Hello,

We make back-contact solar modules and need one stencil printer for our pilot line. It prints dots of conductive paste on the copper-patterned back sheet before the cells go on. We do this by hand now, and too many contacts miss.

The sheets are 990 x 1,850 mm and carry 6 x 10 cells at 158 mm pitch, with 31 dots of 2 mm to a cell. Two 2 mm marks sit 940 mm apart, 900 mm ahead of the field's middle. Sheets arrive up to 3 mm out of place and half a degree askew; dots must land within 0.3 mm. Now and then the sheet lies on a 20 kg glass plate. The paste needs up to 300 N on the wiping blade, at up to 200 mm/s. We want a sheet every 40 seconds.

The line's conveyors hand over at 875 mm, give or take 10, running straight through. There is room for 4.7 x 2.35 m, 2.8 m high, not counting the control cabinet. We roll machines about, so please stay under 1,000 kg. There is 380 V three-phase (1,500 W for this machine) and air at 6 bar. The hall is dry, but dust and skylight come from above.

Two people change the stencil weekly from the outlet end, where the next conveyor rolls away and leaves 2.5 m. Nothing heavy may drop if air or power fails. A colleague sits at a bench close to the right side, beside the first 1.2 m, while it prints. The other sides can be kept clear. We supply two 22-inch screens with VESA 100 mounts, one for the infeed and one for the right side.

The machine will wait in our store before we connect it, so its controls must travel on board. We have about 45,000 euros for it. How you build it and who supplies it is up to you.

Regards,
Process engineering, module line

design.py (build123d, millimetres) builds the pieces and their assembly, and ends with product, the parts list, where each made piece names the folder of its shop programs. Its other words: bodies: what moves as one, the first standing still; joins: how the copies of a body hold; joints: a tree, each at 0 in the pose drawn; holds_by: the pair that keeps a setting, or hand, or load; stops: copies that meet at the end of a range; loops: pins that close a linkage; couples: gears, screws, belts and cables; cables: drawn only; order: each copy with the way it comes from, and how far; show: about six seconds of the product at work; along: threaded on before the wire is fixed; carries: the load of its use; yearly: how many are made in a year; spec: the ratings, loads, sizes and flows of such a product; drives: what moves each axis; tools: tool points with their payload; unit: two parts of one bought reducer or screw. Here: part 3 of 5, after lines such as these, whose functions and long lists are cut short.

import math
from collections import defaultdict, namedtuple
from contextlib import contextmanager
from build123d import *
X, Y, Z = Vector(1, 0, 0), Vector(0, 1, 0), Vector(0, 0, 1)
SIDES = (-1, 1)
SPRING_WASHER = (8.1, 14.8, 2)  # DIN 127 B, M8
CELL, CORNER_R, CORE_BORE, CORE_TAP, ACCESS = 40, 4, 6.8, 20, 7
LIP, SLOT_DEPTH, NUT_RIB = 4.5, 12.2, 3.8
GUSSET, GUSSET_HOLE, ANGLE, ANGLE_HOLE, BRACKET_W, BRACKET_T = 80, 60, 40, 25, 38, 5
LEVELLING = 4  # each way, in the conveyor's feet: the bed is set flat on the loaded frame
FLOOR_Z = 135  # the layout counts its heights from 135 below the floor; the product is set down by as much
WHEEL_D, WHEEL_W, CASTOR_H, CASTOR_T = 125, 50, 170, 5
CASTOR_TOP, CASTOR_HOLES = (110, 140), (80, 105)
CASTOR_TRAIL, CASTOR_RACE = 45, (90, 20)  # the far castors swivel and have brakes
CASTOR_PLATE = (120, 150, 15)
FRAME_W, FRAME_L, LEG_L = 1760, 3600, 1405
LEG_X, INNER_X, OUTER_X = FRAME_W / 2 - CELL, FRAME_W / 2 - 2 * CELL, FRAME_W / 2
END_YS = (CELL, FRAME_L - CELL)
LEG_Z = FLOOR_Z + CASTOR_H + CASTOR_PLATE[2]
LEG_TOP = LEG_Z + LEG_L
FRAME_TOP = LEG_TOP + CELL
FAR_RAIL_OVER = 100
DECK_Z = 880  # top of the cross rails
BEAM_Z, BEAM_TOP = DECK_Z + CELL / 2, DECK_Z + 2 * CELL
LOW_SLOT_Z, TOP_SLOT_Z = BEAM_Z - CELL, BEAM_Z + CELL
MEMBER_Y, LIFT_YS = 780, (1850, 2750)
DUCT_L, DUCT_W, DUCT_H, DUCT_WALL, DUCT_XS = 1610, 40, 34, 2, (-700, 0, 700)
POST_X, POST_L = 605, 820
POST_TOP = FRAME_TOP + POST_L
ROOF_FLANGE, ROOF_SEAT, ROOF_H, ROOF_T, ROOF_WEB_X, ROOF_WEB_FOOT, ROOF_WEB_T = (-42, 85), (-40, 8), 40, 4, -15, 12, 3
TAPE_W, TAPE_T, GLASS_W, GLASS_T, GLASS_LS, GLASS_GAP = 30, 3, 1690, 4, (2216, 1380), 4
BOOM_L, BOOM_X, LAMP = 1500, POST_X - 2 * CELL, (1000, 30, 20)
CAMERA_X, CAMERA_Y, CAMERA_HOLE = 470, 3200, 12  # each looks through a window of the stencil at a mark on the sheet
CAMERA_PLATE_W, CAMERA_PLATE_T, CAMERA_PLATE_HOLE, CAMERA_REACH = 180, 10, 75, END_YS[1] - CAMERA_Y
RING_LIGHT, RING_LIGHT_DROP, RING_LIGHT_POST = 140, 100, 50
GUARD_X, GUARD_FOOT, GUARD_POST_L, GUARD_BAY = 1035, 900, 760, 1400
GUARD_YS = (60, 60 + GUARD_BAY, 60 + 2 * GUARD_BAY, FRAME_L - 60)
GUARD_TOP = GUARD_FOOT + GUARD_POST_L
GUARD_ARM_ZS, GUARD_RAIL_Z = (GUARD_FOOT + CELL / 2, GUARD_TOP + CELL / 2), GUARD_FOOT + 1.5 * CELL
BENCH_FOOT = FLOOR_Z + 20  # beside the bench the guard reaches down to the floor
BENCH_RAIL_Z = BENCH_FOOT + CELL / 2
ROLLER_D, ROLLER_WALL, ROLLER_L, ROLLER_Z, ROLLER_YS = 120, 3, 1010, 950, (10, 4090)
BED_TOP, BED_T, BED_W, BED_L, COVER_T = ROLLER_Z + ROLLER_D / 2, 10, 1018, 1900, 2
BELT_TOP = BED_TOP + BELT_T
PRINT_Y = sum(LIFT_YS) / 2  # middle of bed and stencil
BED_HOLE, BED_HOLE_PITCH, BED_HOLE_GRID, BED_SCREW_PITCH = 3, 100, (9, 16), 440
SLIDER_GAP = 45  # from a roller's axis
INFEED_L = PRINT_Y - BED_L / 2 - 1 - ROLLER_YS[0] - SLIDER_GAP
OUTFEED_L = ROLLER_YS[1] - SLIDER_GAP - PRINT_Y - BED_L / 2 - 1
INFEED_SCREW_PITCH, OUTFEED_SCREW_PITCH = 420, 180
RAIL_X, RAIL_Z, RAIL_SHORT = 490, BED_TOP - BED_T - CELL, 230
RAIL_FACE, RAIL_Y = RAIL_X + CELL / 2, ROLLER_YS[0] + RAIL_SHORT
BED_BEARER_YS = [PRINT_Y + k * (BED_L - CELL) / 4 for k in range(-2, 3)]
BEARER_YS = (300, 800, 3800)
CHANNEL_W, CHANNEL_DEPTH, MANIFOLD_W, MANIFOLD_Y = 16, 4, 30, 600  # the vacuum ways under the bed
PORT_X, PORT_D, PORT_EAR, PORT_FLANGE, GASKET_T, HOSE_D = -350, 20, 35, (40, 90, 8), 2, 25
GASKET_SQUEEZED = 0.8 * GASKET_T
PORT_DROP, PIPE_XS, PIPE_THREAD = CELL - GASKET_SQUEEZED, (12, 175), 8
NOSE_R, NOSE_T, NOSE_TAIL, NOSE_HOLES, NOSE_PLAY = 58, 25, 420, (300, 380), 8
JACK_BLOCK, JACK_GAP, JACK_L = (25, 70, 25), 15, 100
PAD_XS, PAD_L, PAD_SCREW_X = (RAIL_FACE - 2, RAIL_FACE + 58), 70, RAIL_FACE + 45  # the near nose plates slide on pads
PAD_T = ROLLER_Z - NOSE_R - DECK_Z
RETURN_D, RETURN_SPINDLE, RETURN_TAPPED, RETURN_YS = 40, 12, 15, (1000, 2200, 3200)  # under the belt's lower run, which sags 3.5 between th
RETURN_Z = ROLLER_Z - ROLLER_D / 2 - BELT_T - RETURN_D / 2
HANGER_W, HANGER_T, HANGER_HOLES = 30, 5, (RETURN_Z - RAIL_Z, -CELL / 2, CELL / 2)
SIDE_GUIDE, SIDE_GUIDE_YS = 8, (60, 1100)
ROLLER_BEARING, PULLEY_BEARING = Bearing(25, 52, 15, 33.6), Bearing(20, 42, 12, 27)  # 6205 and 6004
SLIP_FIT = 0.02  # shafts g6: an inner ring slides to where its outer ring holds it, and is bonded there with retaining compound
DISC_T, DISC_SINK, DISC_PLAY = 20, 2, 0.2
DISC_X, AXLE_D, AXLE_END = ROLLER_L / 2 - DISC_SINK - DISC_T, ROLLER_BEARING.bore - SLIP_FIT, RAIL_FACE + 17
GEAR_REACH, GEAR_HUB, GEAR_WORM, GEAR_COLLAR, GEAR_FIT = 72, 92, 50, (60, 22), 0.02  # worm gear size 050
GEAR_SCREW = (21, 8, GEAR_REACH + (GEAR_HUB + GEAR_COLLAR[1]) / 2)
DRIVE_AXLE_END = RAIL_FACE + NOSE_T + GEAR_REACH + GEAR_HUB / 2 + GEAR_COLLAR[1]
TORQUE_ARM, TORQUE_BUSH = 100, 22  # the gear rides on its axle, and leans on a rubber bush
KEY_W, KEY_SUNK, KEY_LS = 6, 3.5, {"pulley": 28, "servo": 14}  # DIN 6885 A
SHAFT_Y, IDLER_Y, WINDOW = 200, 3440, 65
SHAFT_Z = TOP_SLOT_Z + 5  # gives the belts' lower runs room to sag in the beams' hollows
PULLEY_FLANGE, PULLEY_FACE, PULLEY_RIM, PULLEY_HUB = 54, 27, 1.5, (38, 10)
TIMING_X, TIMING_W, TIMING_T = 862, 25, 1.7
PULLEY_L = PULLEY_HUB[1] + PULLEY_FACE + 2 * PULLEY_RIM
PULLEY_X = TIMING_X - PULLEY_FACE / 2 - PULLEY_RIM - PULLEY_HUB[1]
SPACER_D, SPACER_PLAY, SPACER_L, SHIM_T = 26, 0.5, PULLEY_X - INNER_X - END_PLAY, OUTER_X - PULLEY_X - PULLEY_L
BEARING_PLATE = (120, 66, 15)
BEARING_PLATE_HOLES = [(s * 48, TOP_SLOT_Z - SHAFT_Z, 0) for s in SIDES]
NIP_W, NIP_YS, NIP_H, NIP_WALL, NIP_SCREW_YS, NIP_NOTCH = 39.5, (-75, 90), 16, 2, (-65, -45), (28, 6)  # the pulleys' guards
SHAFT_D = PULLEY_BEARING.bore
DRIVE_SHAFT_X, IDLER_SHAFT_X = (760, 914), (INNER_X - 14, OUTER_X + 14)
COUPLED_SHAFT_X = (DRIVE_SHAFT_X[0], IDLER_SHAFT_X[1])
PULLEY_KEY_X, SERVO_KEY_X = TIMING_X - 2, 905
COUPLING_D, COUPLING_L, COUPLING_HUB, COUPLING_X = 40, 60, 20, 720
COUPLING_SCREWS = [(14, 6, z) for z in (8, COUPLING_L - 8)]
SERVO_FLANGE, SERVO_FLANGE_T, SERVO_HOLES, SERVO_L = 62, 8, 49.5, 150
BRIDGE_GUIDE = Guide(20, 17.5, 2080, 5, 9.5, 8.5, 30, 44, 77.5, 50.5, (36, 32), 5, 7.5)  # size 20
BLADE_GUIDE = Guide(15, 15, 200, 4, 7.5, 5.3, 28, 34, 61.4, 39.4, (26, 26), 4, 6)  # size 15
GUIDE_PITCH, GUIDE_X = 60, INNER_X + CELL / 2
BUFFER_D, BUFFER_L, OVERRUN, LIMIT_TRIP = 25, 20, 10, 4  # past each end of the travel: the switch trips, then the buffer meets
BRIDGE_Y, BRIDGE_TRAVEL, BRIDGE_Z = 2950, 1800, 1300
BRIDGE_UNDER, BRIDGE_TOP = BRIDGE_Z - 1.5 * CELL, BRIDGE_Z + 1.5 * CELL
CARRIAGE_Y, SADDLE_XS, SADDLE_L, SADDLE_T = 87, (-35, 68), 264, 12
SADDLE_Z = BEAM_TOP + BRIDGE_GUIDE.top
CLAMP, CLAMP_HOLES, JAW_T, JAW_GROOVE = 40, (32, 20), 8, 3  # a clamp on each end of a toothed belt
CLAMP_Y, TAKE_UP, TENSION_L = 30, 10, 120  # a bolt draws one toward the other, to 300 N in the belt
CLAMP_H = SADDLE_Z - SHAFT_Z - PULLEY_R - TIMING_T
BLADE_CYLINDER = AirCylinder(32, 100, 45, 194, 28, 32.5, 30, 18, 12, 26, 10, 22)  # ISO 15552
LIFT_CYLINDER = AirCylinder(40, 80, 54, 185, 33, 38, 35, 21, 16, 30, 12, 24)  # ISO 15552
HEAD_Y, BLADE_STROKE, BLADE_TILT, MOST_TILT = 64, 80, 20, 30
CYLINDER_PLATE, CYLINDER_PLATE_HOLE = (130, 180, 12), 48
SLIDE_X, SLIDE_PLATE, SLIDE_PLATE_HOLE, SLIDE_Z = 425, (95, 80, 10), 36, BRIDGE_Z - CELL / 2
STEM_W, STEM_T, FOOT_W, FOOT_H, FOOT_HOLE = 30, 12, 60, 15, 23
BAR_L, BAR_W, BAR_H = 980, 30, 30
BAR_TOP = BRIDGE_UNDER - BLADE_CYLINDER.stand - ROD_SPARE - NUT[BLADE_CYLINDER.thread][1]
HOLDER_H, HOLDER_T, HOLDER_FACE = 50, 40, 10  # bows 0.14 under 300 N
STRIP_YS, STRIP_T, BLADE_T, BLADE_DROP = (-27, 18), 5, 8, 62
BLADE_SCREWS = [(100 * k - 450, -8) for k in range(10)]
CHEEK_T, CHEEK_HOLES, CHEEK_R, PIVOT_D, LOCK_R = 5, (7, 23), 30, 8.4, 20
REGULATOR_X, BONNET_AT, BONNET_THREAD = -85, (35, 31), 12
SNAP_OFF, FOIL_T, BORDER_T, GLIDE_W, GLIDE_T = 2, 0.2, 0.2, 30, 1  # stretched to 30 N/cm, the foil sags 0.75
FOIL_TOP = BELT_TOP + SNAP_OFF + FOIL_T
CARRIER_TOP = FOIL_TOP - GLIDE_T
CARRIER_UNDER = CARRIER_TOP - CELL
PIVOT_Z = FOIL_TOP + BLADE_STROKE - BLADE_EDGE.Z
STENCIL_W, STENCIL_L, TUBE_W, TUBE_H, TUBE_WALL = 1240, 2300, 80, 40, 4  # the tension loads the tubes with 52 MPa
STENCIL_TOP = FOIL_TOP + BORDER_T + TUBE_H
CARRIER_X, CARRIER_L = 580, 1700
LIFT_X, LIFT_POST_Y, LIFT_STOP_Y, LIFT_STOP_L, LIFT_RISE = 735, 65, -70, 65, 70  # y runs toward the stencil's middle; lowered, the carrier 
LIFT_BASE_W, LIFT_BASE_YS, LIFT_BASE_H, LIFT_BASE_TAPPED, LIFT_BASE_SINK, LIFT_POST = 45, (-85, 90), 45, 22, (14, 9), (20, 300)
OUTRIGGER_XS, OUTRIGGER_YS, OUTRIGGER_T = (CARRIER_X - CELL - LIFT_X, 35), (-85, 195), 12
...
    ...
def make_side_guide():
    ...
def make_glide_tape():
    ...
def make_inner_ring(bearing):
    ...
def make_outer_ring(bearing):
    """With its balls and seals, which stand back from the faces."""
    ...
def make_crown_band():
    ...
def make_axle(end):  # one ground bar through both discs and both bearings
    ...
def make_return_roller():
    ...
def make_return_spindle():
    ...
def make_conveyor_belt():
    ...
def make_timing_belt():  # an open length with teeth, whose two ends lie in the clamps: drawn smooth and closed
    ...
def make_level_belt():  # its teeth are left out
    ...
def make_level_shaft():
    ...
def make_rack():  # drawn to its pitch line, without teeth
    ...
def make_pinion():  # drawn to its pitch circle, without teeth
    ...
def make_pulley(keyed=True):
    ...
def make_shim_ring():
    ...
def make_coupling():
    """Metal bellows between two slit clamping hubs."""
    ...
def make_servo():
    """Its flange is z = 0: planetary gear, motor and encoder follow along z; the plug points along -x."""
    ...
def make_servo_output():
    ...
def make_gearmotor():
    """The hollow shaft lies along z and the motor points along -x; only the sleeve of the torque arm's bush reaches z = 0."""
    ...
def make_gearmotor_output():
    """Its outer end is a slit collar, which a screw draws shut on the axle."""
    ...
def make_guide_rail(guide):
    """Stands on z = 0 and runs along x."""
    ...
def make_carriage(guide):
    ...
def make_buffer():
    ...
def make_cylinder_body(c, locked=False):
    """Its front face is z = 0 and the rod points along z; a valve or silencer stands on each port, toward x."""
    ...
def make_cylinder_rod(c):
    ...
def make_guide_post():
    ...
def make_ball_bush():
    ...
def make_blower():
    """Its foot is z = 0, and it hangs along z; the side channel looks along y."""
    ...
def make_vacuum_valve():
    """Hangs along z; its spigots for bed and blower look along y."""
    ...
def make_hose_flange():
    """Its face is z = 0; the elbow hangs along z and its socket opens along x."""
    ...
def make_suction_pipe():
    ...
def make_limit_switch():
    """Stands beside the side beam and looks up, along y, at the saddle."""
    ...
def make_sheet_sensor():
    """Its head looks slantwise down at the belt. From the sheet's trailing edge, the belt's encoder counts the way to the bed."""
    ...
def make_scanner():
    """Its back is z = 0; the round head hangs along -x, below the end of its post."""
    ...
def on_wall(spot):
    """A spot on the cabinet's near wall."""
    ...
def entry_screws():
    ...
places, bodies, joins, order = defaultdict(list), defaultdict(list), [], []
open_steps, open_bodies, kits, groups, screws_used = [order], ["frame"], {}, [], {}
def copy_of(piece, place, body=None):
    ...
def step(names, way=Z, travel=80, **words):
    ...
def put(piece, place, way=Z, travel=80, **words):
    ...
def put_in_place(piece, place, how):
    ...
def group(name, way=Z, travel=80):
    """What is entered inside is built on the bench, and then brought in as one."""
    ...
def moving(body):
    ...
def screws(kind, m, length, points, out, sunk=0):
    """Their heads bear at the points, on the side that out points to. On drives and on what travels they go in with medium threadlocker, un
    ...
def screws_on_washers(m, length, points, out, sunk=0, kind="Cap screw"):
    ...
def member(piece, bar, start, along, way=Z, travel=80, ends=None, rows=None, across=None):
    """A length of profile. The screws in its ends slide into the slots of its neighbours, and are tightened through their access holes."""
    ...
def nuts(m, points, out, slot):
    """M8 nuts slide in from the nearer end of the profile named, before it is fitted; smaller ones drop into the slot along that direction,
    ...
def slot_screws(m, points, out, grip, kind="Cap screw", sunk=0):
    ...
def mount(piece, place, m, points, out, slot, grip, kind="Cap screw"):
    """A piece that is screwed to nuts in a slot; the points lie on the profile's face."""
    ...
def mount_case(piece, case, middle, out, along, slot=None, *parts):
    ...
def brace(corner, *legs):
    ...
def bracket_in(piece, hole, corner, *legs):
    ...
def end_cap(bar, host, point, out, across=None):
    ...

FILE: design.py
def bearing_in(housing, name, place, body):
    outer, inner = step([copy_of(f"{name} outer ring", place), copy_of(f"{name} inner ring", place, body)], -Plane(place).z_dir, 30)
    joins.append([outer, housing, "press"])
    return inner


def key_in(shaft, d, length, point):
    joins.append([put(f"Key {KEY_W}x{length}", at(Vector(point) + Z * (d / 2 - KEY_SUNK), Z, X), Z, 10), shaft, "press"])


def points_on(place, spots):
    return [(place * Pos(*spot)).position for spot in spots]


# End frames on their castors
legs, end_rails = {}, {}
for y, inward in zip(END_YS, (Y, -Y)):
    with group("end frame"):
        for s, piece, bar in ((-1, "Left leg", LEFT_LEG), (1, "Right leg", RIGHT_LEG)):
            legs[s, y] = member(piece, bar, (s * LEG_X, y, LEG_Z), Z, ends=(1,), across=inward.cross(Z))
            foot = Pos(s * LEG_X, y, LEG_Z - CASTOR_PLATE[2])
            put("Castor plate", foot, -Z)
            screws("Sunk screw", 8, 30, points_on(foot, grid(CELL, CELL)), -Z)
            kind, trail = ("Castor", 0) if inward == Y else ("Braked castor", CASTOR_TRAIL)
            hung = foot * Rot(0, 0, 180 * (s > 0))
            step([copy_of(f"{kind} fork", hung), copy_of(f"{kind} wheel", hung * at((trail, 0, WHEEL_D / 2 - CASTOR_H), Y))], -Z)
            screws("Button screw", 10, 20, points_on(foot, grid(*CASTOR_HOLES, -CASTOR_T)), -Z, CASTOR_H * bool(trail))
        end_rails[y] = member("Cross rail", CROSS_RAIL, (-INNER_X, y, DECK_Z - CELL), X, Z, LEG_TOP - DECK_Z + 3 * CELL)
        for s in SIDES:
            brace(Vector(s * INNER_X, y, DECK_Z - 2 * CELL) - inward * CELL / 2, (-s * X, end_rails[y]), (-Z, legs[s, y]))

# Side beams with the rails between them
cross_rails = {END_YS[1]: end_rails[END_YS[1]]}
with group("deck", Z, LEG_TOP - DECK_Z + 2 * CELL) as deck_steps:
    beams = {s: member("Side beam", SIDE_BEAM, (s * LEG_X, 2 * CELL, BEAM_Z), Y) for s in SIDES}
    for y, way, travel in ((LIFT_YS[0], -Y, LIFT_YS[0]), (LIFT_YS[1], Y, FRAME_L - LIFT_YS[1])):
        cross_rails[y] = member("Cross rail", CROSS_RAIL, (-INNER_X, y, DECK_Z - CELL), X, way, travel, rows=(CELL / 2,))
    cross_rails[MEMBER_Y] = member("Cross member", CROSS_MEMBER, (-INNER_X, MEMBER_Y, LOW_SLOT_Z), X, -Y, MEMBER_Y)
for s in SIDES:
    kits["inner slot", s] = [], *kits[beams[s]][1:]  # the braces' nuts follow the cross rails' screws into this slot
    for y, inward in zip(END_YS, (Y, -Y)):
        brace(Vector(s * INNER_X, y, LOW_SLOT_Z) + inward * CELL, (-s * X, end_rails[y]), (inward, ("inner slot", s)))
    deck_steps += kits["inner slot", s][0]


# Pulleys, cross shaft, servo and toothed belts
def pulley_unit(s, y, body):
    """The shaft slides through both bearings and brings their plates into line; only then are their screws drawn tight."""
    out, driven = s * X, (s, y) == (-1, SHAFT_Y)
    piece, ends = ("Drive shaft", DRIVE_SHAFT_X) if driven else ("Coupled shaft", COUPLED_SHAFT_X) if y == SHAFT_Y else ("Idler shaft", IDLER_SHAFT_X)
    on_axis = lambda x: at((s * x, y, SHAFT_Z), out, Z)

    def cheek(piece, x, normal, way):
        place = at((s * x, y, SHAFT_Z), normal, Z.cross(normal))
        holes = points_on(place, BEARING_PLATE_HOLES)
        nuts(6, holes, normal, Y)
        with group("bearing plate", way, 80):
            ring = bearing_in(put(piece, place), "Pulley bearing", place, body)
        slot_screws(6, holes, normal, BEARING_PLATE[2])
        return ring

    inner = cheek("Bearing plate", INNER_X, -out, Z)
    with moving(body), group("pulley shaft", out, 140):
        shaft = put(piece, on_axis(ends[0]))
        key_in(shaft, SHAFT_D, KEY_LS["pulley"], (s * PULLEY_KEY_X, y, SHAFT_Z))
        pulley = put("Pulley", on_axis(PULLEY_X), out, 90)
        screws("Set screw", 5, 8, points_on(on_axis(PULLEY_X), [(0, (SHAFT_D - SLIP_FIT) / 2 + 8, PULLEY_HUB[1] / 2)]), -s * Y)
        put("Pulley spacer", on_axis(PULLEY_X - SPACER_L), -out, 90)
        put("Shim ring", on_axis(PULLEY_X + PULLEY_L), out, 50)
    outer = cheek("Servo plate" if driven else "Bearing plate", OUTER_X, out, out)
    joins.extend([[inner, shaft, "glue"], [outer, shaft, "glue"]])
    return shaft, pulley


IDLERS = {-1: "left idler", 1: "right idler"}
drive_units = {1: pulley_unit(1, SHAFT_Y, "drive shaft")}
with moving("drive shaft"), group("cross shaft", -X, FRAME_W):
    cross_shaft = put("Cross shaft", at((0, SHAFT_Y, SHAFT_Z), X, Z))
    couplings = {s: put("Coupling", at((s * COUPLING_X, SHAFT_Y, SHAFT_Z), s * X, s * Y), s * X, 30) for s in SIDES}
drive_units[-1] = pulley_unit(-1, SHAFT_Y, "drive shaft")
with moving("drive shaft"):
    screws("Cap screw", 4, 16, [point for place in places["Coupling"] for point in points_on(place, COUPLING_SCREWS)], Z, COUPLING_D)
joins += [[couplings[s], shaft, "clamp"] for s in SIDES for shaft in (cross_shaft, drive_units[s][0])]
idler_units = {s: pulley_unit(s, IDLER_Y, IDLERS[s]) for s in SIDES}
with moving("drive shaft"):
    key_in(drive_units[-1][0], SHAFT_D, KEY_LS["servo"], (-SERVO_KEY_X, SHAFT_Y, SHAFT_Z))
SERVO_PLACE = at((-OUTER_X - BEARING_PLATE[2], SHAFT_Y, SHAFT_Z), -X, Z)
servo = step([copy_of("Servo", SERVO_PLACE), copy_of("Servo output", SERVO_PLACE, "drive shaft")], -X, 40)
screws("Cap screw", 5, 20, points_on(SERVO_PLACE, grid(SERVO_HOLES, SERVO_HOLES, SERVO_FLANGE_T)), -X)
timing_belts = {s: put_in_place("Timing belt", at((s * TIMING_X, SHAFT_Y, SHAFT_Z), X, Y), "threaded") for s in SIDES}
for s in SIDES:
    for y, way in ((SHAFT_Y, X), (IDLER_Y, -X)):
        place = at((s * (LEG_X + CELL / 2), y, BEAM_TOP), Z, way)
        mount("Nip guard", place, 5, points_on(place, [(0, v, 0) for v in NIP_SCREW_YS]), Z, Y, NIP_H, "Button screw")

# Guide rails, carriages, buffers and limit switches
BUFFER_Y = BRIDGE_TRAVEL / 2 + SADDLE_L / 2 + OVERRUN + BUFFER_L
for s in SIDES:
    place = at((s * GUIDE_X, PRINT_Y, BEAM_TOP), Z, Y)
    mount("Bridge rail", place, 5, points_on(place, [(x, 0, 0) for x in guide_holes(BRIDGE_GUIDE)[::2]]), Z, Y, BRIDGE_GUIDE.high - BRIDGE_GUIDE.sink)
    with moving("bridge"):
        for y in (BRIDGE_Y + CARRIAGE_Y, BRIDGE_Y - CARRIAGE_Y):
            put("Bridge carriage", at((s * GUIDE_X, y, BEAM_TOP), Z, Y), -Y, y - PRINT_Y + BRIDGE_GUIDE.length / 2 + 2 * CELL)
    for u in SIDES:
        corner = Vector(s * GUIDE_X, PRINT_Y + u * BUFFER_Y, BEAM_TOP)
        mount("Angle bracket", at(corner, Z, u * Y), 8, [corner + u * Y * ANGLE_HOLE], Z, beams[s], BRACKET_T)
        put("Buffer", at(corner + Z * ANGLE_HOLE, -u * Y), -u * Y, 20)
        put("Nut M8", at(corner + Z * ANGLE_HOLE + u * Y * BRACKET_T, u * Y, Z), u * Y, 20)
LIMIT_YS = [PRINT_Y + u * (BRIDGE_TRAVEL / 2 + SADDLE_L / 2 + LIMIT_TRIP) for u in SIDES]
for y in LIMIT_YS:
    mount_case("Limit switch", LIMIT_SWITCH, (-INNER_X, y, TOP_SLOT_Z), X, Y)

# The lift's two level shafts: their plates slide apart along the side beams to tension the belt between them
LEVEL_SHAFTS, pinions, level_pulleys = ("near level shaft", "far level shaft"), {}, []
level_plates = {(s, y): at((s * (INNER_X - BEARING_PLATE[2]), y, LEVEL_Z), s * X, -s * Y) for y in LEVEL_YS for s in SIDES}
level_screws = {s: [(s * INNER_X, y + u, LOW_SLOT_Z) for y in LEVEL_YS for u, _, _ in BEARING_PLATE_HOLES] for s in SIDES}
for s in SIDES:
    nuts(6, level_screws[s], -s * X, Y)
with group("level gear", -Z, 250):
    for y, body in zip(LEVEL_YS, LEVEL_SHAFTS):
        with group("level shaft"):
            with moving(body):
                shaft, hub = put("Level shaft", at((0, y, LEVEL_Z), X, Z)), at((LEVEL_PULLEY_X, y, LEVEL_Z), X, Z)
                for s in SIDES:
                    pinions[s, y] = put("Pinion", place := at((s * DROP_X, y, LEVEL_Z), -s * X, Z), s * X, 120)
                    screws("Set screw", 6, 8, points_on(place, [(0, (SHAFT_D - SLIP_FIT) / 2 + 8, (RACK_W + PINION_HUB[1]) / 2)]), s * Y)
                level_pulleys.append(put("Level pulley", hub, X, 70))
                for out in (-Y, Z):
                    screws("Set screw", 5, 8, [hub.position + X * PULLEY_HUB[1] / 2 + out * ((SHAFT_D - SLIP_FIT) / 2 + 8)], out)
            for s in SIDES:
                with group("bearing plate", s * X, 30):
                    joins.append([bearing_in(put("Bearing plate", level_plates[s, y]), "Pulley bearing", level_plates[s, y], body), shaft, "glue"])
    level_belt = put_in_place("Level belt", at((LEVEL_PULLEY_X + TIMING_X - PULLEY_X, LEVEL_YS[0], LEVEL_Z), X, Y), "threaded")
for s in SIDES:
    slot_screws(6, level_screws[s], -s * X, BEARING_PLATE[2])

# Conveyor
SUPPORTS = {MEMBER_Y: -1, LIFT_YS[0]: 1, LIFT_YS[1]: 1, END_YS[1]: -1}  # cross rail: which of its two slots
ROLLERS = ("idle roller", "drive roller")

BED_PLACE, SENSOR_AT = Pos(0, PRINT_Y, BED_TOP - BED_T), Vector(RAIL_FACE, 620, RAIL_Z + CELL / 2)
PORT_PLACE = BED_PLACE * at((PORT_X, MANIFOLD_Y, -GASKET_SQUEEZED), -Z, -X)
roller_tubes, slider_plates, feet = {}, [], []
for s in SIDES:
    place = at((s * PAD_SCREW_X, END_YS[0], DECK_Z), Z, s * X)
    mount("Nose pad", place, 6, points_on(place, [(0, v, 0) for v in PAIR]), Z, X, PAD_T)
with group("conveyor", Z, 300):
    rails = {s: member(piece, bar, (s * RAIL_X, RAIL_Y, RAIL_Z), Y) for s, piece,
             bar in ((-1, "Left conveyor rail", LEFT_CONVEYOR_RAIL), (1, "Right conveyor rail", RIGHT_CONVEYOR_RAIL))}
    ladder = [(y, "Bed bearer", BED_BEARER) for y in BED_BEARER_YS] + [(y, "Bearer", BEARER) for y in BEARER_YS]
    for y, piece, bar in sorted(ladder, reverse=True):
        member(piece, bar, (CELL / 2 - RAIL_X, y, BED_TOP - BED_T - bar.rows * CELL / 2), X, -Y, y - RAIL_Y + CELL)
    for piece, y, pitch in (("Infeed plate", ROLLER_YS[0] + SLIDER_GAP + INFEED_L / 2, INFEED_SCREW_PITCH),
                            ("Outfeed plate", ROLLER_YS[1] - SLIDER_GAP - OUTFEED_L / 2, OUTFEED_SCREW_PITCH)):
        place = Pos(0, y, BED_TOP - BED_T)
        slider_plates.append(mount(piece, place, 6, points_on(place, deck_screws(pitch, 3)), Z, Y, BED_T, "Sunk screw"))
    for s in SIDES:  # they lead a sheet to within the reach of the alignment
        joins.append([put("Side guide", Pos(s * (BED_W - SIDE_GUIDE) / 2, 0, BED_TOP)), slider_plates[0], "glue"])
    nuts(6, points_on(BED_PLACE, deck_screws(BED_SCREW_PITCH, 5)), Z, Y)
    with group("bed"):
        joins.append([put("Vacuum bed", BED_PLACE * Pos(0, 0, COVER_T)), put("Bed cover", BED_PLACE, -Z), "glue"])
        put("Port gasket", BED_PLACE * Pos(PORT_X, MANIFOLD_Y, -GASKET_T), -Z)
        put("Hose flange", PORT_PLACE, -Z)
        screws("Sunk screw", 5, 20, points_on(BED_PLACE, port_screws(z=BED_T)), Z)
    slot_screws(6, points_on(BED_PLACE, deck_screws(BED_SCREW_PITCH, 5)), Z, BED_T, "Sunk screw")
    put("Suction pipe", PORT_PLACE, -X, PIPE_XS[1])
    for y, body, tail in zip(ROLLER_YS, ROLLERS, (Y, -Y)):
        with moving(body), group("roller", -tail, 150):
            roller_axle, discs = put("Drive axle" if body == "drive roller" else "Idle axle", at((0, y, ROLLER_Z), X, Z)), []
            for s in SIDES:
                discs.append(put("Roller disc", at((s * (DISC_X + DISC_T), y, ROLLER_Z), -s * X, Z), s * X, 220))
                joins.append([discs[-1], roller_axle, "press"])
            roller_tubes[body] = put("Roller tube", at((0, y, ROLLER_Z), X, Z), -X, ROLLER_L + 60)
            joins += [[disc, roller_tubes[body], "weld"] for disc in discs]  # the axle holds them square and in line meanwhile
            if body == "drive roller":
                joins.append([put_in_place("Crown band", at((0, y, ROLLER_Z), X, Z), "wound"), roller_tubes[body], "glue"])
        for s in SIDES:
            place, up = at((s * RAIL_FACE, y, ROLLER_Z), s * X, tail), s * tail.Y
            driven = body == "drive roller" and s > 0
            holes = points_on(place, [(x, up * (RAIL_Z + v - ROLLER_Z), 0) for x in NOSE_HOLES for v in PAIR])
            nuts(8, holes, s * X, rails[s])
            with group("nose plate", s * X, 150):
                nose = put("Drive plate" if driven else "Right nose plate" if up > 0 else "Left nose plate", place)
                joins.append([bearing_in(nose, "Roller bearing", place, body), roller_axle, "glue"])
            slot_screws(8, holes, s * X, NOSE_T)
    GEAR_PLACE = at((RAIL_FACE + NOSE_T, ROLLER_YS[1], ROLLER_Z), X, Z)
    gearmotor = step([copy_of("Gearmotor", GEAR_PLACE), copy_of("Gearmotor output", GEAR_PLACE, "drive roller")], X, 160)
    with moving("drive roller"):
        screws("Cap screw", 8, 25, points_on(GEAR_PLACE, [GEAR_SCREW]), -Y, GEAR_COLLAR[0] / 2)
    joins.append([gearmotor[1], roller_axle, "clamp"])
    screws("Cap screw", 8, 40, points_on(GEAR_PLACE, [(0, TORQUE_ARM, TORQUE_BUSH)]), X)
    for s in SIDES:  # take-up
        tail_end = ROLLER_YS[0] + NOSE_TAIL
        place = at((s * RAIL_FACE, tail_end + JACK_GAP + JACK_BLOCK[0] / 2, RAIL_Z), s * X, Y)
        mount("Jack block", place, 8, points_on(place, [(0, v, 0) for v in PAIR]), s * X, rails[s], JACK_BLOCK[2])
        axis = Vector(s * (RAIL_FACE + JACK_BLOCK[2] / 2), tail_end, RAIL_Z)
        put("Nut M8", at(axis + Y * (JACK_GAP + JACK_BLOCK[0]), Y, Z), Y, 20)
        screws("Hex bolt", 8, JACK_L, [axis + Y * JACK_L], Y)
    for y in RETURN_YS:
        place, holes = at((0, y, RETURN_Z), X, Z), {s: [(s * RAIL_FACE, y, RAIL_Z + v) for v in PAIR] for s in SIDES}
        for s in SIDES:
            nuts(6, holes[s], s * X, Y)
        with group("return roller", -Z, 140):
            step([copy_of("Return spindle", place), copy_of("Return roller", place)])
            for s in SIDES:
                put("Roller hanger", at((s * RAIL_FACE, y, RAIL_Z), s * X, Z), s * X, 20)
                screws("Cap screw", 6, 16, [(s * (RAIL_FACE + HANGER_T), y, RETURN_Z)], s * X)
        for s in SIDES:
            slot_screws(6, holes[s], s * X, HANGER_T)
    mount_case("Sheet sensor", SHEET_SENSOR, SENSOR_AT, X, Y)
    for y, u in SUPPORTS.items():
        for s in SIDES:
            corner = Vector(s * RAIL_FACE, y + u * CELL / 2, DECK_Z)
            nuts(8, [corner + Z * GUSSET_HOLE], s * X, rails[s])
            put("Slotted gusset", at(corner, Z, s * X), s * X, 40)
            screws_on_washers(8, 16, [corner + Z * GUSSET_HOLE + s * X * BRACKET_T], s * X, kind="Button screw")
            nuts(8, [corner + s * X * GUSSET_HOLE], Z, cross_rails[y])
            feet.append(corner + s * X * GUSSET_HOLE)
slot_screws(8, feet, Z, BRACKET_T)
conveyor_belt = put_in_place("Conveyor belt", at((0, ROLLER_YS[0], ROLLER_Z), X, Y), "threaded")  # drawn in open, round the cross shaft, and closed by the pin of its lace

# Under the frame: blower, vacuum valve and safety scanner
BLOWER_PLACE = at((BLOWER_X, END_YS[1], DECK_Z - 2 * CELL), -Z, X)
VACUUM_VALVE_PLACE = at((VACUUM_VALVE_X, END_YS[1] - CELL / 2, DECK_Z - 2 * CELL), -Z, X)
mount("Blower", BLOWER_PLACE, 8, points_on(BLOWER_PLACE, grid(*BLOWER_HOLES)), -Z, cross_rails[END_YS[1]], EAR_T)
mount_case("Vacuum valve", VACUUM_VALVE, VACUUM_VALVE_PLACE.position, -Z, X)
blind = X.rotate(Axis.Z, SCANNER_TURN)
corner = Vector(LEG_X + CELL / 2, SCANNER_Y, DECK_Z - CELL) - blind * GUSSET_HOLE
stand = member("Scanner post", SCANNER_POST, corner - blind * CELL / 2, -Z, -Z, across=blind)
bracket_in("Gusset", GUSSET_HOLE, corner, (blind, beams[1]), (-Z, stand))
SCANNER_PLACE = at(Vector(corner.X, corner.Y, SCANNER_Z) - blind * CELL, -blind, Z)
mount("Safety scanner", SCANNER_PLACE, 5, points_on(SCANNER_PLACE, [(x, 0, 0) for x in SCANNER_HOLES]), -blind, Z, EAR_T)

# Stencil lift: the rods stand still, and the barrels rise with the carrier
lift_cylinders, lift_stops, racks, INWARD = [], [], {}, dict(zip(LIFT_YS, (Y, -Y)))
for y, inward in INWARD.items():
    for s in SIDES:
        base, barrel, turned_over = at((s * LIFT_X, y, DECK_Z), Z, inward.cross(Z)), at((s * LIFT_X, y, CARRIER_UNDER), -Z, -inward), s * inward.Y < 0
        top, holes = base * Pos(0, 0, CARRIER_UNDER - DECK_Z), points_on(base, [(0, v, 0) for v in PAIR])
        nuts(8, holes, Z, cross_rails[y])
        with group("lift base"):
            joins.append([lift_base := put("Lift base", base), put("Guide post", base * Pos(0, LIFT_POST_Y, 0)), "press"])
        slot_screws(8, holes, Z, LIFT_BASE_H - LIFT_BASE_SINK[1], sunk=LIFT_BASE_SINK[1])
        with moving("carrier"), group("lift unit", Z, 260):
            put("Outrigger", at((s * LIFT_X, y, CARRIER_UNDER - OUTRIGGER_T * (not turned_over)), -Z if turned_over else Z, s * X))
            lift_cylinders.append(step([copy_of("Lift cylinder", barrel), copy_of("Lift cylinder rod", barrel * Pos(0, 0, LIFT_CYLINDER.stroke - LIFT_RISE), "frame")]))
            screws("Cap screw", 6, 25, points_on(top, grid(LIFT_CYLINDER.holes, LIFT_CYLINDER.holes, -OUTRIGGER_T)), -Z)
            step([copy_of("Rod nut M12", base * Pos(0, 0, LIFT_BASE_H), "frame")], -Z, 30)
            put("Ball bush", top * Pos(0, LIFT_POST_Y, 0))
            screws("Cap screw", 5, 18, points_on(top * Pos(0, LIFT_POST_Y, 0), grid(BUSH_HOLES, BUSH_HOLES, BUSH_FLANGE_T)), Z)
            put("Nut M8", top * Pos(0, LIFT_STOP_Y, 0), Z, 20)
            lift_stops.append([*screws("Hex bolt", 8, LIFT_STOP_L, points_on(base, [(0, LIFT_STOP_Y, LIFT_BASE_H + LIFT_STOP_L)]), Z), lift_base])
with moving("carrier"):
    for y, level_y in zip(DROP_YS, LEVEL_YS):
        for s in SIDES:
            place = at((s * DROP_X, y + CELL / 2, LEVEL_Z - LIFT_RISE / 2), Y, Z)
            with group("racked leg", -Z, DROP_L):
                member("Drop leg", DROP_LEG, (s * DROP_X, y, DROP_Z), Z, ends=())
                racks[s, level_y] = mount("Rack", place, 5, points_on(place, [(u * RACK_HOLE, 0, 0) for u in SIDES]), Y, Z, RACK_H - RACK_SINK)
            screws_on_washers(8, 30, [(s * DROP_X, y, CARRIER_UNDER)], Z)
        member("Carrier tie", CARRIER_TIE, (CELL / 2 - DROP_X, y, DROP_Z + CELL), X, -Z, 3 * CELL)

# Alignment: a cross table shifts the stencil by its pivot lug, and a second slide turns it by its slotted lug
STAGE_YS = (PRINT_Y, PRINT_Y + STEERING_ARM)
STAGE_PARTS = ({"Stage base": "carrier", "Stage cross slide": "cross slide", "Stage top slide": "top slide"}, {"Steering base": "carrier", "Steering table": "steering table"})
stages = []
with moving("carrier"):
    carriers = {s: member("Carrier rail", CARRIER_RAIL, (s * CARRIER_X, PRINT_Y - CARRIER_RAIL.length / 2, CARRIER_TOP - CELL / 2), Y) for s in SIDES}
    for s in SIDES:
        holes = [Vector(s * (LIFT_X + u), y, CARRIER_UNDER) + inward * v for y, inward in INWARD.items() for u, v in OUTRIGGER_HOLES]
        nuts(8, holes, -Z, carriers[s])
        slot_screws(8, holes, -Z, OUTRIGGER_T)
        joins.append([put("Glide tape", Pos(s * CARRIER_X, PRINT_Y, CARRIER_TOP)), carriers[s], "glue"])
    for y, parts in zip(STAGE_YS, STAGE_PARTS):
        place = Pos(STAGE_X, y, CARRIER_UNDER)
        holes = points_on(place, STAGE_PLATE_HOLES)
        nuts(8, holes, -Z, carriers[-1])
        with group("stage", -Z, 120):
            put("Stage plate", place * Pos(0, 0, -OUTRIGGER_T))
            stages.append(step([copy_of(piece, place * Pos(0, 0, k * STAGE_STEP), body) for k, (piece, body) in enumerate(parts.items())]))
            screws("Cap screw", 6, 22, points_on(place, grid(STAGE_HOLES, STAGE_HOLES, -OUTRIGGER_T)), -Z)
        slot_screws(8, holes, -Z, OUTRIGGER_T)

# Trough of the energy chain, and the lift's valves
for y, rail_y in zip(TROUGH_YS, (MEMBER_Y, END_YS[1])):
    stand = member("Trough post", TROUGH_POST, (TROUGH_X, y, DECK_Z), Z, ends=())
    bracket_in("Angle bracket", ANGLE_HOLE, (TROUGH_X + CELL / 2, y, DECK_Z), (X, cross_rails[rail_y]), (Z, stand))
LIFT_VALVE_AT = Vector(622, MEMBER_Y, DECK_Z)
mount_case("Lift valves", LIFT_VALVE, LIFT_VALVE_AT, Z, Y, X)
trough = put("Trough", at((TROUGH_X, TROUGH_YS[0], TROUGH_Z), Y, -X))
screws("Button screw", 8, 20, [(TROUGH_X, y, TROUGH_Z + TROUGH_WALL) for y in TROUGH_YS], Z, TROUGH_H)
joins.append([put("Trough plug", Pos(TROUGH_X, TROUGH_YS[0] - CELL / 2, TROUGH_Z + TROUGH_H), -Y, 30), trough, "glue"])
CHAIN_PLACE = at((TROUGH_X, CHAIN_Y, TROUGH_Z + TROUGH_WALL), Z, Y)
put("Energy chain", CHAIN_PLACE)
screws("Button screw", 4, 10, points_on(CHAIN_PLACE, [(-EAR, s * CHAIN_W / 4, 3) for s in SIDES]), Z)
step([copy_of("Nut M4", CHAIN_PLACE * at((-EAR, s * CHAIN_W / 4, -TROUGH_WALL), -Z)) for s in SIDES], -Z, 10)

# Bridge with its two print heads
BLADES, HOLDERS = {-1: "front blade", 1: "rear blade"}, {-1: "front holder", 1: "rear holder"}
REGULATOR_PLACE = at((REGULATOR_X, BRIDGE_Y - CELL / 2, BRIDGE_Z + CELL / 2), -Y, Z)
BLADE_VALVES_AT, CHAIN_END_AT = Vector(-110, BRIDGE_Y + CELL / 2, BRIDGE_Z), Vector(TROUGH_X, BRIDGE_Y, BRIDGE_UNDER)
saddles = {s: at((s * GUIDE_X, BRIDGE_Y, SADDLE_Z), Z, s * X) for s in SIDES}
blade_cylinders, tilt_locks, belt_blocks, barrels = {}, {}, {}, {}
clamps = {(s, u): saddles[s] * Pos(TIMING_X - GUIDE_X, u * CLAMP_Y, -CLAMP_H) for s in SIDES for u in SIDES}
with moving("bridge"):
    for (s, u), place in clamps.items():
        put("Belt jaw", place * Pos(0, 0, -TIMING_T - JAW_T), s * X, 60)
        belt_blocks[s, u] = put("Belt block", place)
    with group("bridge", Z, 300):
        uprights = {}
        for s in SIDES:
            uprights[s] = member("Upright", UPRIGHT, (s * GUIDE_X, BRIDGE_Y, SADDLE_Z + SADDLE_T), Z, ends=())
            put("Saddle", saddles[s], -Z)
            screws("Sunk screw", 8, 30, points_on(saddles[s], [(0, v, 0) for v in TRIO]), -Z)
        member("Bridge beam", BRIDGE_BEAM, (-INNER_X, BRIDGE_Y, BRIDGE_Z), X, Z, 140)
        for s in SIDES:
            end_cap(UPRIGHT, uprights[s], (s * GUIDE_X, BRIDGE_Y, BRIDGE_TOP), Z, X)
        seat = Pos(0, BRIDGE_Y, BRIDGE_UNDER - CYLINDER_PLATE[2])
        mount("Cylinder plate", seat, 6, [(s * CYLINDER_PLATE_HOLE, BRIDGE_Y, BRIDGE_UNDER) for s in SIDES], -Z, X, CYLINDER_PLATE[2])
        for s, blade in BLADES.items():
            out, along, middle = s * Y, -s * X, Vector(0, BRIDGE_Y + s * HEAD_Y, 0)
            barrels[s] = at(middle + Z * BRIDGE_UNDER, -Z, X)
            blade_cylinders[blade] = step([copy_of("Blade cylinder", barrels[s]), copy_of("Blade cylinder rod", barrels[s], blade)])
            screws("Cap screw", 6, 25, points_on(seat * Pos(0, s * HEAD_Y, 0), grid(BLADE_CYLINDER.holes, BLADE_CYLINDER.holes)), -Z)
            back = CELL / 2 + SLIDE_PLATE[2] + BLADE_GUIDE.top  # where rail and stem meet
            for u in SIDES:
                place = at((u * SLIDE_X, BRIDGE_Y + s * CELL / 2, SLIDE_Z), out, along)
                holes = points_on(place, [(v * SLIDE_PLATE_HOLE, v * CELL / 2, 0) for v in SIDES])
                nuts(6, holes, out, X)
                with group("slide", out, 40):
                    put("Slide plate", place)
                    put("Blade carriage", at((u * SLIDE_X, BRIDGE_Y + s * back, SLIDE_Z), -out, Z), out)
                    screws("Sunk screw", 4, 14, points_on(place, grid(*BLADE_GUIDE.holes)), -out)
                slot_screws(6, holes, out, SLIDE_PLATE[2])
            with moving(blade):
                put("Rod nut M10", Pos(middle + Z * BAR_TOP), -Z, 30)
                with group("squeegee", -Z, 60):
                    put("Blade bar", Pos(middle + Z * BAR_TOP))
                    face = out * math.cos(math.radians(BLADE_TILT)) + Z * math.sin(math.radians(BLADE_TILT))
                    holder = at(middle + Z * PIVOT_Z, face, along)
                    with moving(HOLDERS[s]), group("blade", -Z, 60):
                        put("Blade holder", holder)
                        put("Blade", holder * Pos(0, 0, HOLDER_FACE), face)
                        put("Blade strip", holder * Pos(0, 0, HOLDER_FACE + BLADE_T), face)
                        screws("Button screw", 5, 25, points_on(holder, [(x, y, HOLDER_FACE + BLADE_T + STRIP_T) for x, y in BLADE_SCREWS]), face)
                    for u in SIDES:
                        pivot = middle + Vector(u * (BAR_L / 2 + CHEEK_T), 0, PIVOT_Z)
                        cheek = put("Cheek", at(pivot - u * X * CHEEK_T * (u == s), s * X, out), u * X)
                        screws("Cap screw", 6, 16, [pivot + Z * (BAR_TOP - PIVOT_Z - z) for z in CHEEK_HOLES], u * X)
                        with moving(HOLDERS[s]):  # low heads, as they dip into the stencil's frame
                            put("Spring washer", at(pivot, u * X), u * X, 10)
                            screws("Button screw", 8, 20, [pivot + u * X * SPRING_WASHER[2]], u * X)
                            tilt_locks[s] = [*screws_on_washers(6, 16, [pivot - Plane(holder).y_dir * LOCK_R], u * X, kind="Button screw"), cheek]
                for u in SIDES:
                    stem = at((u * SLIDE_X, BRIDGE_Y + s * back, BAR_TOP), out, along)
                    rail = at((u * SLIDE_X, BRIDGE_Y + s * back, BAR_TOP + BLADE_GUIDE.length / 2), -out, Z)
                    with group("stem", Z, 160):
                        put("Slide stem", stem)
                        put("Blade rail", rail, -out)
                        screws("Cap screw", 4, 20, points_on(rail, [(x, 0, BLADE_GUIDE.high - BLADE_GUIDE.sink) for x in guide_holes(BLADE_GUIDE)]), -out)
                    screws("Cap screw", 5, 25, points_on(stem, [(v * FOOT_HOLE, FOOT_H, STEM_T / 2) for v in SIDES]), Z)
        mount_case("Regulator", REGULATOR, REGULATOR_PLACE.position, -Y, Z, X,
                   *[("Regulator bonnet", REGULATOR_PLACE * at((s * BONNET_AT[0], 0, BONNET_AT[1]), s * X)) for s in SIDES])
        mount_case("Blade valves", BLADE_VALVES, BLADE_VALVES_AT, Y, Z, X)
        mount("Chain end", at(CHAIN_END_AT, -Z, X), 5, [CHAIN_END_AT + X * x for x in CHAIN_END_HOLES], -Z, X, EAR_T)
    for s in SIDES:
        screws("Cap screw", 5, 18, points_on(saddles[s], [(x, y, SADDLE_T) for x, y in carriage_screws()]), Z)
        fixed, drawn = [points_on(clamps[s, u], grid(*CLAMP_HOLES, CLAMP_H + SADDLE_T)) for u in SIDES]
        screws("Cap screw", 4, 40, fixed, Z)
        screws_on_washers(4, 40, drawn, Z)
        head, tail = [(clamps[s, u] * Pos(0, u * CLAMP / 2, CLAMP_H / 2)).position for u in SIDES]
        screws("Hex bolt", 6, TENSION_L, [head], -s * Y)
        put("Nut M6", at(tail, s * Y, X), s * Y, 30)

# Stencil: a welded frame, with the foil glued into a stretched mesh border. It slides in and out level at the far end, under the raised blades, and two shoulder screws hold it
with moving("stencil"), group("stencil", Y, STENCIL_L + CARRIER_L / 2):
    ring = [put(piece, at(Vector(0, PRINT_Y, STENCIL_TOP - TUBE_H / 2) + out * (span - TUBE_W) / 2, Z, Z.cross(out)), out)
            for piece, out, span in (("Stencil side", -X, STENCIL_W), ("Stencil end", -Y, STENCIL_L), ("Stencil side", X, STENCIL_W), ("Stencil end", Y, STENCIL_L))]
    joins += [[a, b, "weld"] for a, b in zip(ring, ring[1:] + ring[:1])]
    # The lugs are set from the frame's corners and welded with its sides clamped to the bow they will take, so that the stretched frame lies centred
    joins += [[put(piece, Pos(STAGE_X, y, STENCIL_TOP)), ring[0], "weld"] for piece, y in zip(("Pivot lug", "Slotted lug"), STAGE_YS)]
    border = put("Stencil border", Pos(0, PRINT_Y, FOIL_TOP), -Z)  # whole and stretched, on a frame that is clamped to the bow it will take
    foil = put("Stencil foil", Pos(0, PRINT_Y, FOIL_TOP - FOIL_T), -Z)  # the mesh over it is then cut out, which hands the tension on
    joins += [[border, piece, "glue"] for piece in (*ring, foil)]
for y, parts in zip(STAGE_YS, STAGE_PARTS):
    with moving(list(parts.values())[-1]):
        put("Shoulder screw", Pos(STAGE_X, y, CARRIER_UNDER + len(parts) * STAGE_STEP))

def hang_monitor(middle, out, wide):
    place = at(middle, out, wide)
    upright_plate = at(middle, out, Z.cross(out))
    with group("monitor", Z, 400):
        put("Monitor", place * Pos(0, 0, VESA_PLATE[2]))
        put("Monitor plate", upright_plate, -out)
        screws("Sunk screw", 4, 16, points_on(place, grid(VESA, VESA)), -out)
        screws("Button screw", 8, 14, [Vector(middle) + Z * s * VESA_STUD - out * LIP for s in SIDES], -out)


# Guard: it slides down the right legs, with the right monitor on it
with group("guard", Z, LEG_TOP - GUARD_FOOT + CELL):
    guard_posts = [member("Bench post", BENCH_POST, (GUARD_X, y, BENCH_FOOT), Z) for y in GUARD_YS[:2]]
    guard_posts += [member("Guard post", GUARD_POST, (GUARD_X, y, GUARD_FOOT), Z) for y in GUARD_YS[2:]]
    for y, (piece, bar) in zip(GUARD_YS, [("Guard rail", GUARD_RAIL)] * 2 + [("Guard end rail", GUARD_END_RAIL)]):
        member(piece, bar, (GUARD_X, y + CELL / 2, GUARD_RAIL_Z), Y, -Z, GUARD_RAIL_Z - BENCH_FOOT + CELL)
    for y in GUARD_YS[:2]:
        put("Mesh", at((GUARD_X, y + GUARD_BAY / 2, (GUARD_RAIL_Z + CELL / 2 + GUARD_TOP) / 2), X, Y), Z, GUARD_POST_L)
    put("Low mesh", at((GUARD_X, GUARD_YS[0] + GUARD_BAY / 2, (BENCH_RAIL_Z + GUARD_RAIL_Z) / 2), X, Y), -Z, GUARD_RAIL_Z - BENCH_FOOT)
    member("Guard rail", GUARD_RAIL, (GUARD_X, GUARD_YS[0] + CELL / 2, BENCH_RAIL_Z), Y, -Z, 100)
    hang_monitor((GUARD_X + CELL / 2, SIDE_MONITOR_Y, SIDE_MONITOR_Z), X, Y)
    guard_top = member("Guard top rail", GUARD_TOP_RAIL, (GUARD_X, 0, GUARD_ARM_ZS[1]), Y, Y, FRAME_L)
    for y, way in zip(GUARD_YS[::3], (-Y, Y)):
        member("Guard arm", GUARD_ARM, (OUTER_X, y, GUARD_ARM_ZS[0]), X, -Z, GUARD_ARM_ZS[0] - BENCH_FOOT + CELL)
        member("Guard arm", GUARD_ARM, (OUTER_X, y, GUARD_ARM_ZS[1]), X, way, 100)
        end_cap(GUARD_TOP_RAIL, guard_top, Vector(GUARD_X, FRAME_L / 2, GUARD_ARM_ZS[1]) + way * FRAME_L / 2, way, X)
    for guard_post in guard_posts:
        end_cap(GUARD_POST, guard_post, kits[guard_post][1], -Z, X)


# Top rails, posts, near monitor, cameras and canopy
top_rails, posts = {}, {}
for y, piece, bar in zip(END_YS, ("Near top rail", "Far top rail"), (NEAR_TOP_RAIL, FAR_TOP_RAIL)):
    top_rails[y] = member(piece, bar, (-OUTER_X, y, FRAME_TOP - CELL / 2), X, -X, bar.length)
    for s in SIDES:
        posts[s, y] = member("Post", POST, (s * POST_X, y, FRAME_TOP), Z, s * X, OUTER_X + FAR_RAIL_OVER - POST_X + CELL, ends=(0,))
    if bar is NEAR_TOP_RAIL:
        with group("monitor post", -X, 200):
            put("Monitor post", at((MONITOR_X, y - CELL / 2, FRAME_TOP), Z, X))
            screws("Button screw", 8, 20, [(MONITOR_X + v, y - CELL / 2, FRAME_TOP - LIP) for v in TRIO[1:]], -Z)
    for out, x in ((-X, -OUTER_X), (X, bar.length - OUTER_X)):
        end_cap(bar, top_rails[y], (x, y, FRAME_TOP - CELL / 2), out, Y)
hang_monitor((MONITOR_X, 0, MONITOR_Z), -Y, X)
near, far = END_YS
LAMP_Y = FRAME_L - BOOM_L / 2 - 2 * CELL
for s in SIDES:
    bracket_in("Gusset", GUSSET_HOLE, (s * (POST_X - CELL), near - CELL / 2, FRAME_TOP), (-s * X, top_rails[near]), (Z, posts[s, near]))
    holes = points_on(Pos(s * BOOM_X, far, FRAME_TOP), grid(CELL, CELL))
    nuts(5, holes, Z, X)
    member("Boom", BOOM, (s * BOOM_X, FRAME_L - BOOM_L, FRAME_TOP + CELL / 2), Y)
    screws_on_washers(5, 40, [hole + Z * (CELL - SLOT_DEPTH) for hole in holes], Z, SLOT_DEPTH)  # they bear on the floors of the boom's slots
    mount_case("Lamp", (LAMP[1], LAMP[0], LAMP[2]), (s * (BOOM_X - CELL / 2), LAMP_Y, FRAME_TOP), -Z, Y)
    place = Pos(s * CAMERA_X, CAMERA_Y, LEG_TOP - CAMERA_PLATE_T)
    hanging, holes = at(place.position, -Z, X), points_on(place, camera_plate_holes(CAMERA_PLATE_T))
    nuts(6, holes, -Z, X)
    with group("camera", -Z, 40):
        put("Camera plate", place)
        put("Camera", hanging, -Z)
        put("Ring light", hanging, -Z, 110)
        screws("Sunk screw", 4, 16, points_on(place, [(u * x, 0, CAMERA_PLATE_T) for u in SIDES for x in (CAMERA_HOLE, RING_LIGHT_POST)]), Z)
    slot_screws(6, holes, -Z, CAMERA_PLATE_T)
tapes = []
for s in SIDES:
    roof_beam = put("Canopy beam", at((s * POST_X, FRAME_L * (s > 0), POST_TOP), -s * Y, s * X))
    screws("Button screw", 8, 20, [(s * (POST_X + CELL / 2), y + v, POST_TOP + ROOF_T) for y in END_YS for v in PAIR], Z)
    tapes.append(put("Glazing tape", Pos(s * (POST_X + sum(ROOF_SEAT) / 2), 0, POST_TOP + ROOF_H)))
    joins.append([tapes[-1], roof_beam, "glue"])
for k, length in enumerate(GLASS_LS):
    pane = put("Short glass" if length == min(GLASS_LS) else "Long glass", Pos(0, sum(GLASS_LS[:k]) + k * GLASS_GAP, POST_TOP + ROOF_H + TAPE_T))
    joins += [[pane, tape, "glue"] for tape in tapes]

# Duct, boxes, stop buttons and shelf
DUCT_AT = Vector(0, 0, DECK_Z - 1.5 * CELL)

mount("Duct", at(DUCT_AT, -Y, X), 5, [DUCT_AT + X * x for x in DUCT_XS], -Y, X, DUCT_WALL + 1, "Button screw")
put("Duct lid", at(DUCT_AT - Y * (DUCT_W - DUCT_WALL), -Y, X), -Y, 20)
DISTRIBUTOR_AT, JUNCTION_AT = Vector(-680, 1.5 * CELL, DECK_Z), Vector(-440, 1.5 * CELL, DECK_Z - 2 * CELL)
AIR_AT, START_AT = Vector(-OUTER_X, CELL / 2, DECK_Z), Vector(-OUTER_X, CELL / 2, LEG_TOP - 55)
STOP_ATS = {-1: Vector(-OUTER_X, 560, BEAM_Z), 1: Vector(LEG_X + CELL / 2, FRAME_L, 1100)}  # beside the infeed, and behind the far right leg
mount_case("Distributor", DISTRIBUTOR, DISTRIBUTOR_AT, Z, X)
mount_case("Junction box", JUNCTION_BOX, JUNCTION_AT, -Z, X)
mount_case("Air regulator", AIR_UNIT, AIR_AT, -X, Z)
mount_case("Start box", START_BOX, START_AT, -X, Z, None, ("Start knob", at(START_AT - X * 32 - Y * START_BOX[0] / 2, -Y, Z)))
for spot, out, along in zip(STOP_ATS.values(), (-X, Y), (Y, Z)):
    mount_case("Stop box", STOP_BOX, spot, out, along, None, ("Stop button", at(spot + out * STOP_BOX[2], out)))
EARTH_PLACES = [at((-590, CELL / 2, DECK_Z), Z, -X), at((-RAIL_FACE, 640, RAIL_Z + CELL / 2), -X, -Z)]  # frame and conveyor
for place, slot in zip(EARTH_PLACES, (X, Y)):
    mount("Earth lug", place, 6, [place.position], Plane(place).z_dir, slot, EARTH_LUG[2], "Button screw")
shelf = mount("Shelf", Pos(-OUTER_X, 0, SHELF_Z), 6, [(-OUTER_X, y, TOP_SLOT_Z) for y in SHELF_HOLES], -X, Y, SHELF_T, "Button screw")
MOUSE_AT = Vector(-OUTER_X - 75, 130, SHELF_Z + SHELF_T)
joins.append([put("Mouse", Pos(MOUSE_AT)), shelf, "rests"])

BOX = Pos(CABINET_X, CABINET_Y, CABINET_Z)
PANEL_TOP = BOX * Pos(0, 0, PANEL_Z + PANEL_T)
card = put("Card", Pos(5, CABINET_Y, BELT_TOP))
with group("cabinet", Z, 100):
    cabinet = put("Cabinet", BOX)
    with group("panel", Z, CABINET_H):
        put("Mounting panel", BOX * Pos(0, 0, PANEL_Z))
        din_rails = [put("Top-hat rail", PANEL_TOP * Pos(0, y, 0)) for y in DIN_YS]
        screws("Button screw", 4, 6, points_on(PANEL_TOP, [(x, y, 1) for x, y in panel_screws()[:4]]), Z)
        row = [(module.x, piece, 1) for piece, module in RAIL_MODULES.items()] + [(x, "Contactor", 1) for x in CONTACTOR_XS] + [(module.x, piece, 0) for piece,
                module in NEAR_MODULES.items()]
        for x, piece, k in sorted(row):
            joins.append([put(piece, PANEL_TOP * Pos(x, DIN_YS[k], DIN_H)), din_rails[k], "snap"])
        for y in TRUNKING_YS:
            put("Trunking", PANEL_TOP * Pos(0, y, 0))
        screws("Button screw", 4, 6, points_on(PANEL_TOP, [(x, y, 2) for x, y in panel_screws()[4:8]]), Z)
        for piece, module in PANEL_MODULES.items():
            put(piece, PANEL_TOP * Location((module.x, PANEL_MODULE_Y, 0), 90))
        screws("Button screw", 4, 10, points_on(PANEL_TOP, [(x, y, EAR_T) for x, y in panel_screws()[8:]]), Z)
    screws("Button screw", 8, 12, points_on(PANEL_TOP, grid(PANEL_HOLES, PANEL_HOLES)), Z)
    for out in (-Y, Y):
        wall = BOX * at(Vector(VENT_AT[0], 0, VENT_AT[1]) + out * CABINET / 2, out, X)
        names = step([copy_of("Vent", wall)] + ([copy_of("Fan", wall * Rot(180, 0, 0))] if out == -Y else []), out, 50)
        joins.append([names[0], cabinet, "snap"])
    put("Cable entry", BOX * at(on_wall(ENTRY_AT), -Y, X), -Y)
    screws("Button screw", 5, 25, points_on(BOX * Pos(0, -ENTRY[2], 0), entry_screws()), -Y)
    for piece, spot in [*zip(GLAND_LEADS, GLAND_ATS), ("Blind plug", PLUG_AT)]:
        put(piece, BOX * at(on_wall(spot), -Y, X), -Y, 30)
        put("Gland nut", BOX * Pos(0, CABINET_WALL, 0) * at(on_wall(spot), Y, X), Y, 20)
    put("Isolator", BOX * at((CABINET_WALL - CABINET / 2, *ISOLATOR_AT), X, Y), X, 20)
    put("Isolator handle", BOX * at((-CABINET / 2, *ISOLATOR_AT), -X, Y), -X, 30)
    put("Door seal", BOX * Pos(0, 0, CABINET_H))
    door = BOX * Pos(0, 0, CABINET_H + DOOR_SEAL)
    step([copy_of("Door", door), copy_of("Door pane", door * Pos(0, 0, DOOR_H - CABINET_WALL))])
joins += [[card, conveyor_belt, "rests"], [cabinet, card, "rests"]]
joins.append([put("Tube tee", Pos(*TEE_AT, BELT_TOP + TEE_D / 2)), conveyor_belt, "rests"])
for piece, spot in PLUGS.items():
    put(piece, Pos(spot), -Z, 20)


SET_DOWN = Pos(0, 0, -FLOOR_Z)


def copies(piece, shape):
    return [SET_DOWN * place * shape for place in places[piece]]


def set_down(entries):
    """Joints, loops and tools, with their points counted from the floor."""
    return [{**entry, "at": [*entry["at"][:2], entry["at"][2] - FLOOR_Z]} for entry in entries]


if __name__ == "__main__":
    assembly = Compound(children=[
        *copies("Left leg", make_left_leg()),  # Left leg
        *copies("Castor plate", make_castor_plate()),  # Castor plate
        *copies("Castor fork", make_castor_fork()),  # Castor fork
        *copies("Castor wheel", make_castor_wheel()),  # Castor wheel
        *copies("Right leg", make_right_leg()),  # Right leg
        *copies("Cross rail", make_cross_rail()),  # Cross rail
        *copies("Brace", make_brace()),  # Brace
        *copies("Braked castor fork", make_castor_fork(CASTOR_TRAIL)),  # Braked castor fork
        *copies("Braked castor wheel", make_castor_wheel()),  # Braked castor wheel
        *copies("Side beam", make_side_beam()),  # Side beam
        *copies("Cross member", make_cross_member()),  # Cross member
        *copies("Bearing plate", make_bearing_plate()),  # Bearing plate
        *copies("Pulley bearing outer ring", make_outer_ring(PULLEY_BEARING)),  # Pulley bearing outer ring
        *copies("Pulley bearing inner ring", make_inner_ring(PULLEY_BEARING)),  # Pulley bearing inner ring
        *copies("Coupled shaft", make_coupled_shaft()),  # Coupled shaft
        *copies("Pulley", make_pulley()),  # Pulley
        *copies("Pulley spacer", make_pulley_spacer()),  # Pulley spacer
        *copies("Shim ring", make_shim_ring()),  # Shim ring
        *copies("Cross shaft", make_cross_shaft()),  # Cross shaft
        *copies("Coupling", make_coupling()),  # Coupling
        *copies("Drive shaft", make_drive_shaft()),  # Drive shaft
        *copies("Servo plate", make_servo_plate()),  # Servo plate
        *copies("Idler shaft", make_idler_shaft()),  # Idler shaft
        *copies("Servo", make_servo()),  # Servo
        *copies("Servo output", make_servo_output()),  # Servo output
        *copies("Timing belt", make_timing_belt()),  # Timing belt
        *copies("Nip guard", make_nip_guard()),  # Nip guard
        *copies("Bridge rail", make_guide_rail(BRIDGE_GUIDE)),  # Bridge rail
        *copies("Bridge carriage", make_carriage(BRIDGE_GUIDE)),  # Bridge carriage
        *copies("Angle bracket", make_angle_bracket()),  # Angle bracket
        *copies("Buffer", make_buffer()),  # Buffer
        *copies("Limit switch", make_limit_switch()),  # Limit switch
        *copies("Level shaft", make_level_shaft()),  # Level shaft
        *copies("Pinion", make_pinion()),  # Pinion
        *copies("Level pulley", make_pulley(keyed=False)),  # Level pulley
        *copies("Level belt", make_level_belt()),  # Level belt
        *copies("Nose pad", make_nose_pad()),  # Nose pad
        *copies("Left conveyor rail", make_left_conveyor_rail()),  # Left conveyor rail
        *copies("Right conveyor rail", make_right_conveyor_rail()),  # Right conveyor rail
        *copies("Bearer", make_bearer()),  # Bearer
        *copies("Bed bearer", make_bed_bearer()),  # Bed bearer
        *copies("Infeed plate", make_infeed_plate()),  # Infeed plate
        *copies("Outfeed plate", make_outfeed_plate()),  # Outfeed plate
        *copies("Side guide", make_side_guide()),  # Side guide
        *copies("Vacuum bed", make_vacuum_bed()),  # Vacuum bed
        *copies("Bed cover", make_bed_cover()),  # Bed cover
        *copies("Port gasket", make_port_gasket()),  # Port gasket
        *copies("Hose flange", make_hose_flange()),  # Hose flange
        *copies("Suction pipe", make_suction_pipe()),  # Suction pipe
        *copies("Roller tube", make_roller_tube()),  # Roller tube
        *copies("Roller disc", make_roller_disc()),  # Roller disc
        *copies("Idle axle", make_axle(AXLE_END)),  # Idle axle
        *copies("Left nose plate", make_left_nose_plate()),  # Left nose plate
        *copies("Roller bearing outer ring", make_outer_ring(ROLLER_BEARING)),  # Roller bearing outer ring
        *copies("Roller bearing inner ring", make_inner_ring(ROLLER_BEARING)),  # Roller bearing inner ring
        *copies("Right nose plate", make_right_nose_plate()),  # Right nose plate
        *copies("Drive axle", make_axle(DRIVE_AXLE_END)),  # Drive axle
        *copies("Crown band", make_crown_band()),  # Crown band
        *copies("Drive plate", make_drive_plate()),  # Drive plate
        *copies("Gearmotor", make_gearmotor()),  # Gearmotor
        *copies("Gearmotor output", make_gearmotor_output()),  # Gearmotor output
        *copies("Jack block", make_jack_block()),  # Jack block
        *copies("Return spindle", make_return_spindle()),  # Return spindle
        *copies("Return roller", make_return_roller()),  # Return roller
        *copies("Roller hanger", make_roller_hanger()),  # Roller hanger
        *copies("Conveyor belt", make_conveyor_belt()),  # Conveyor belt
        *copies("Sheet sensor", make_sheet_sensor()),  # Sheet sensor
        *copies("Slotted gusset", make_gusset(LEVELLING)),  # Slotted gusset
        *copies("Gusset", make_gusset()),  # Gusset
        *copies("Blower", make_blower()),  # Blower
        *copies("Vacuum valve", make_vacuum_valve()),  # Vacuum valve
        *copies("Scanner post", make_scanner_post()),  # Scanner post
        *copies("Safety scanner", make_scanner()),  # Safety scanner
        *copies("Lift base", make_lift_base()),  # Lift base
        *copies("Guide post", make_guide_post()),  # Guide post
        *copies("Outrigger", make_outrigger()),  # Outrigger
        *copies("Lift cylinder", make_cylinder_body(LIFT_CYLINDER)),  # Lift cylinder
        *copies("Lift cylinder rod", make_cylinder_rod(LIFT_CYLINDER)),  # Lift cylinder rod
        *copies("Ball bush", make_ball_bush()),  # Ball bush
        *copies("Drop leg", make_drop_leg()),  # Drop leg
        *copies("Rack", make_rack()),  # Rack
        *copies("Carrier rail", make_carrier_rail()),  # Carrier rail
        *copies("Glide tape", make_glide_tape()),  # Glide tape
        *copies("Stage plate", make_stage_plate()),  # Stage plate
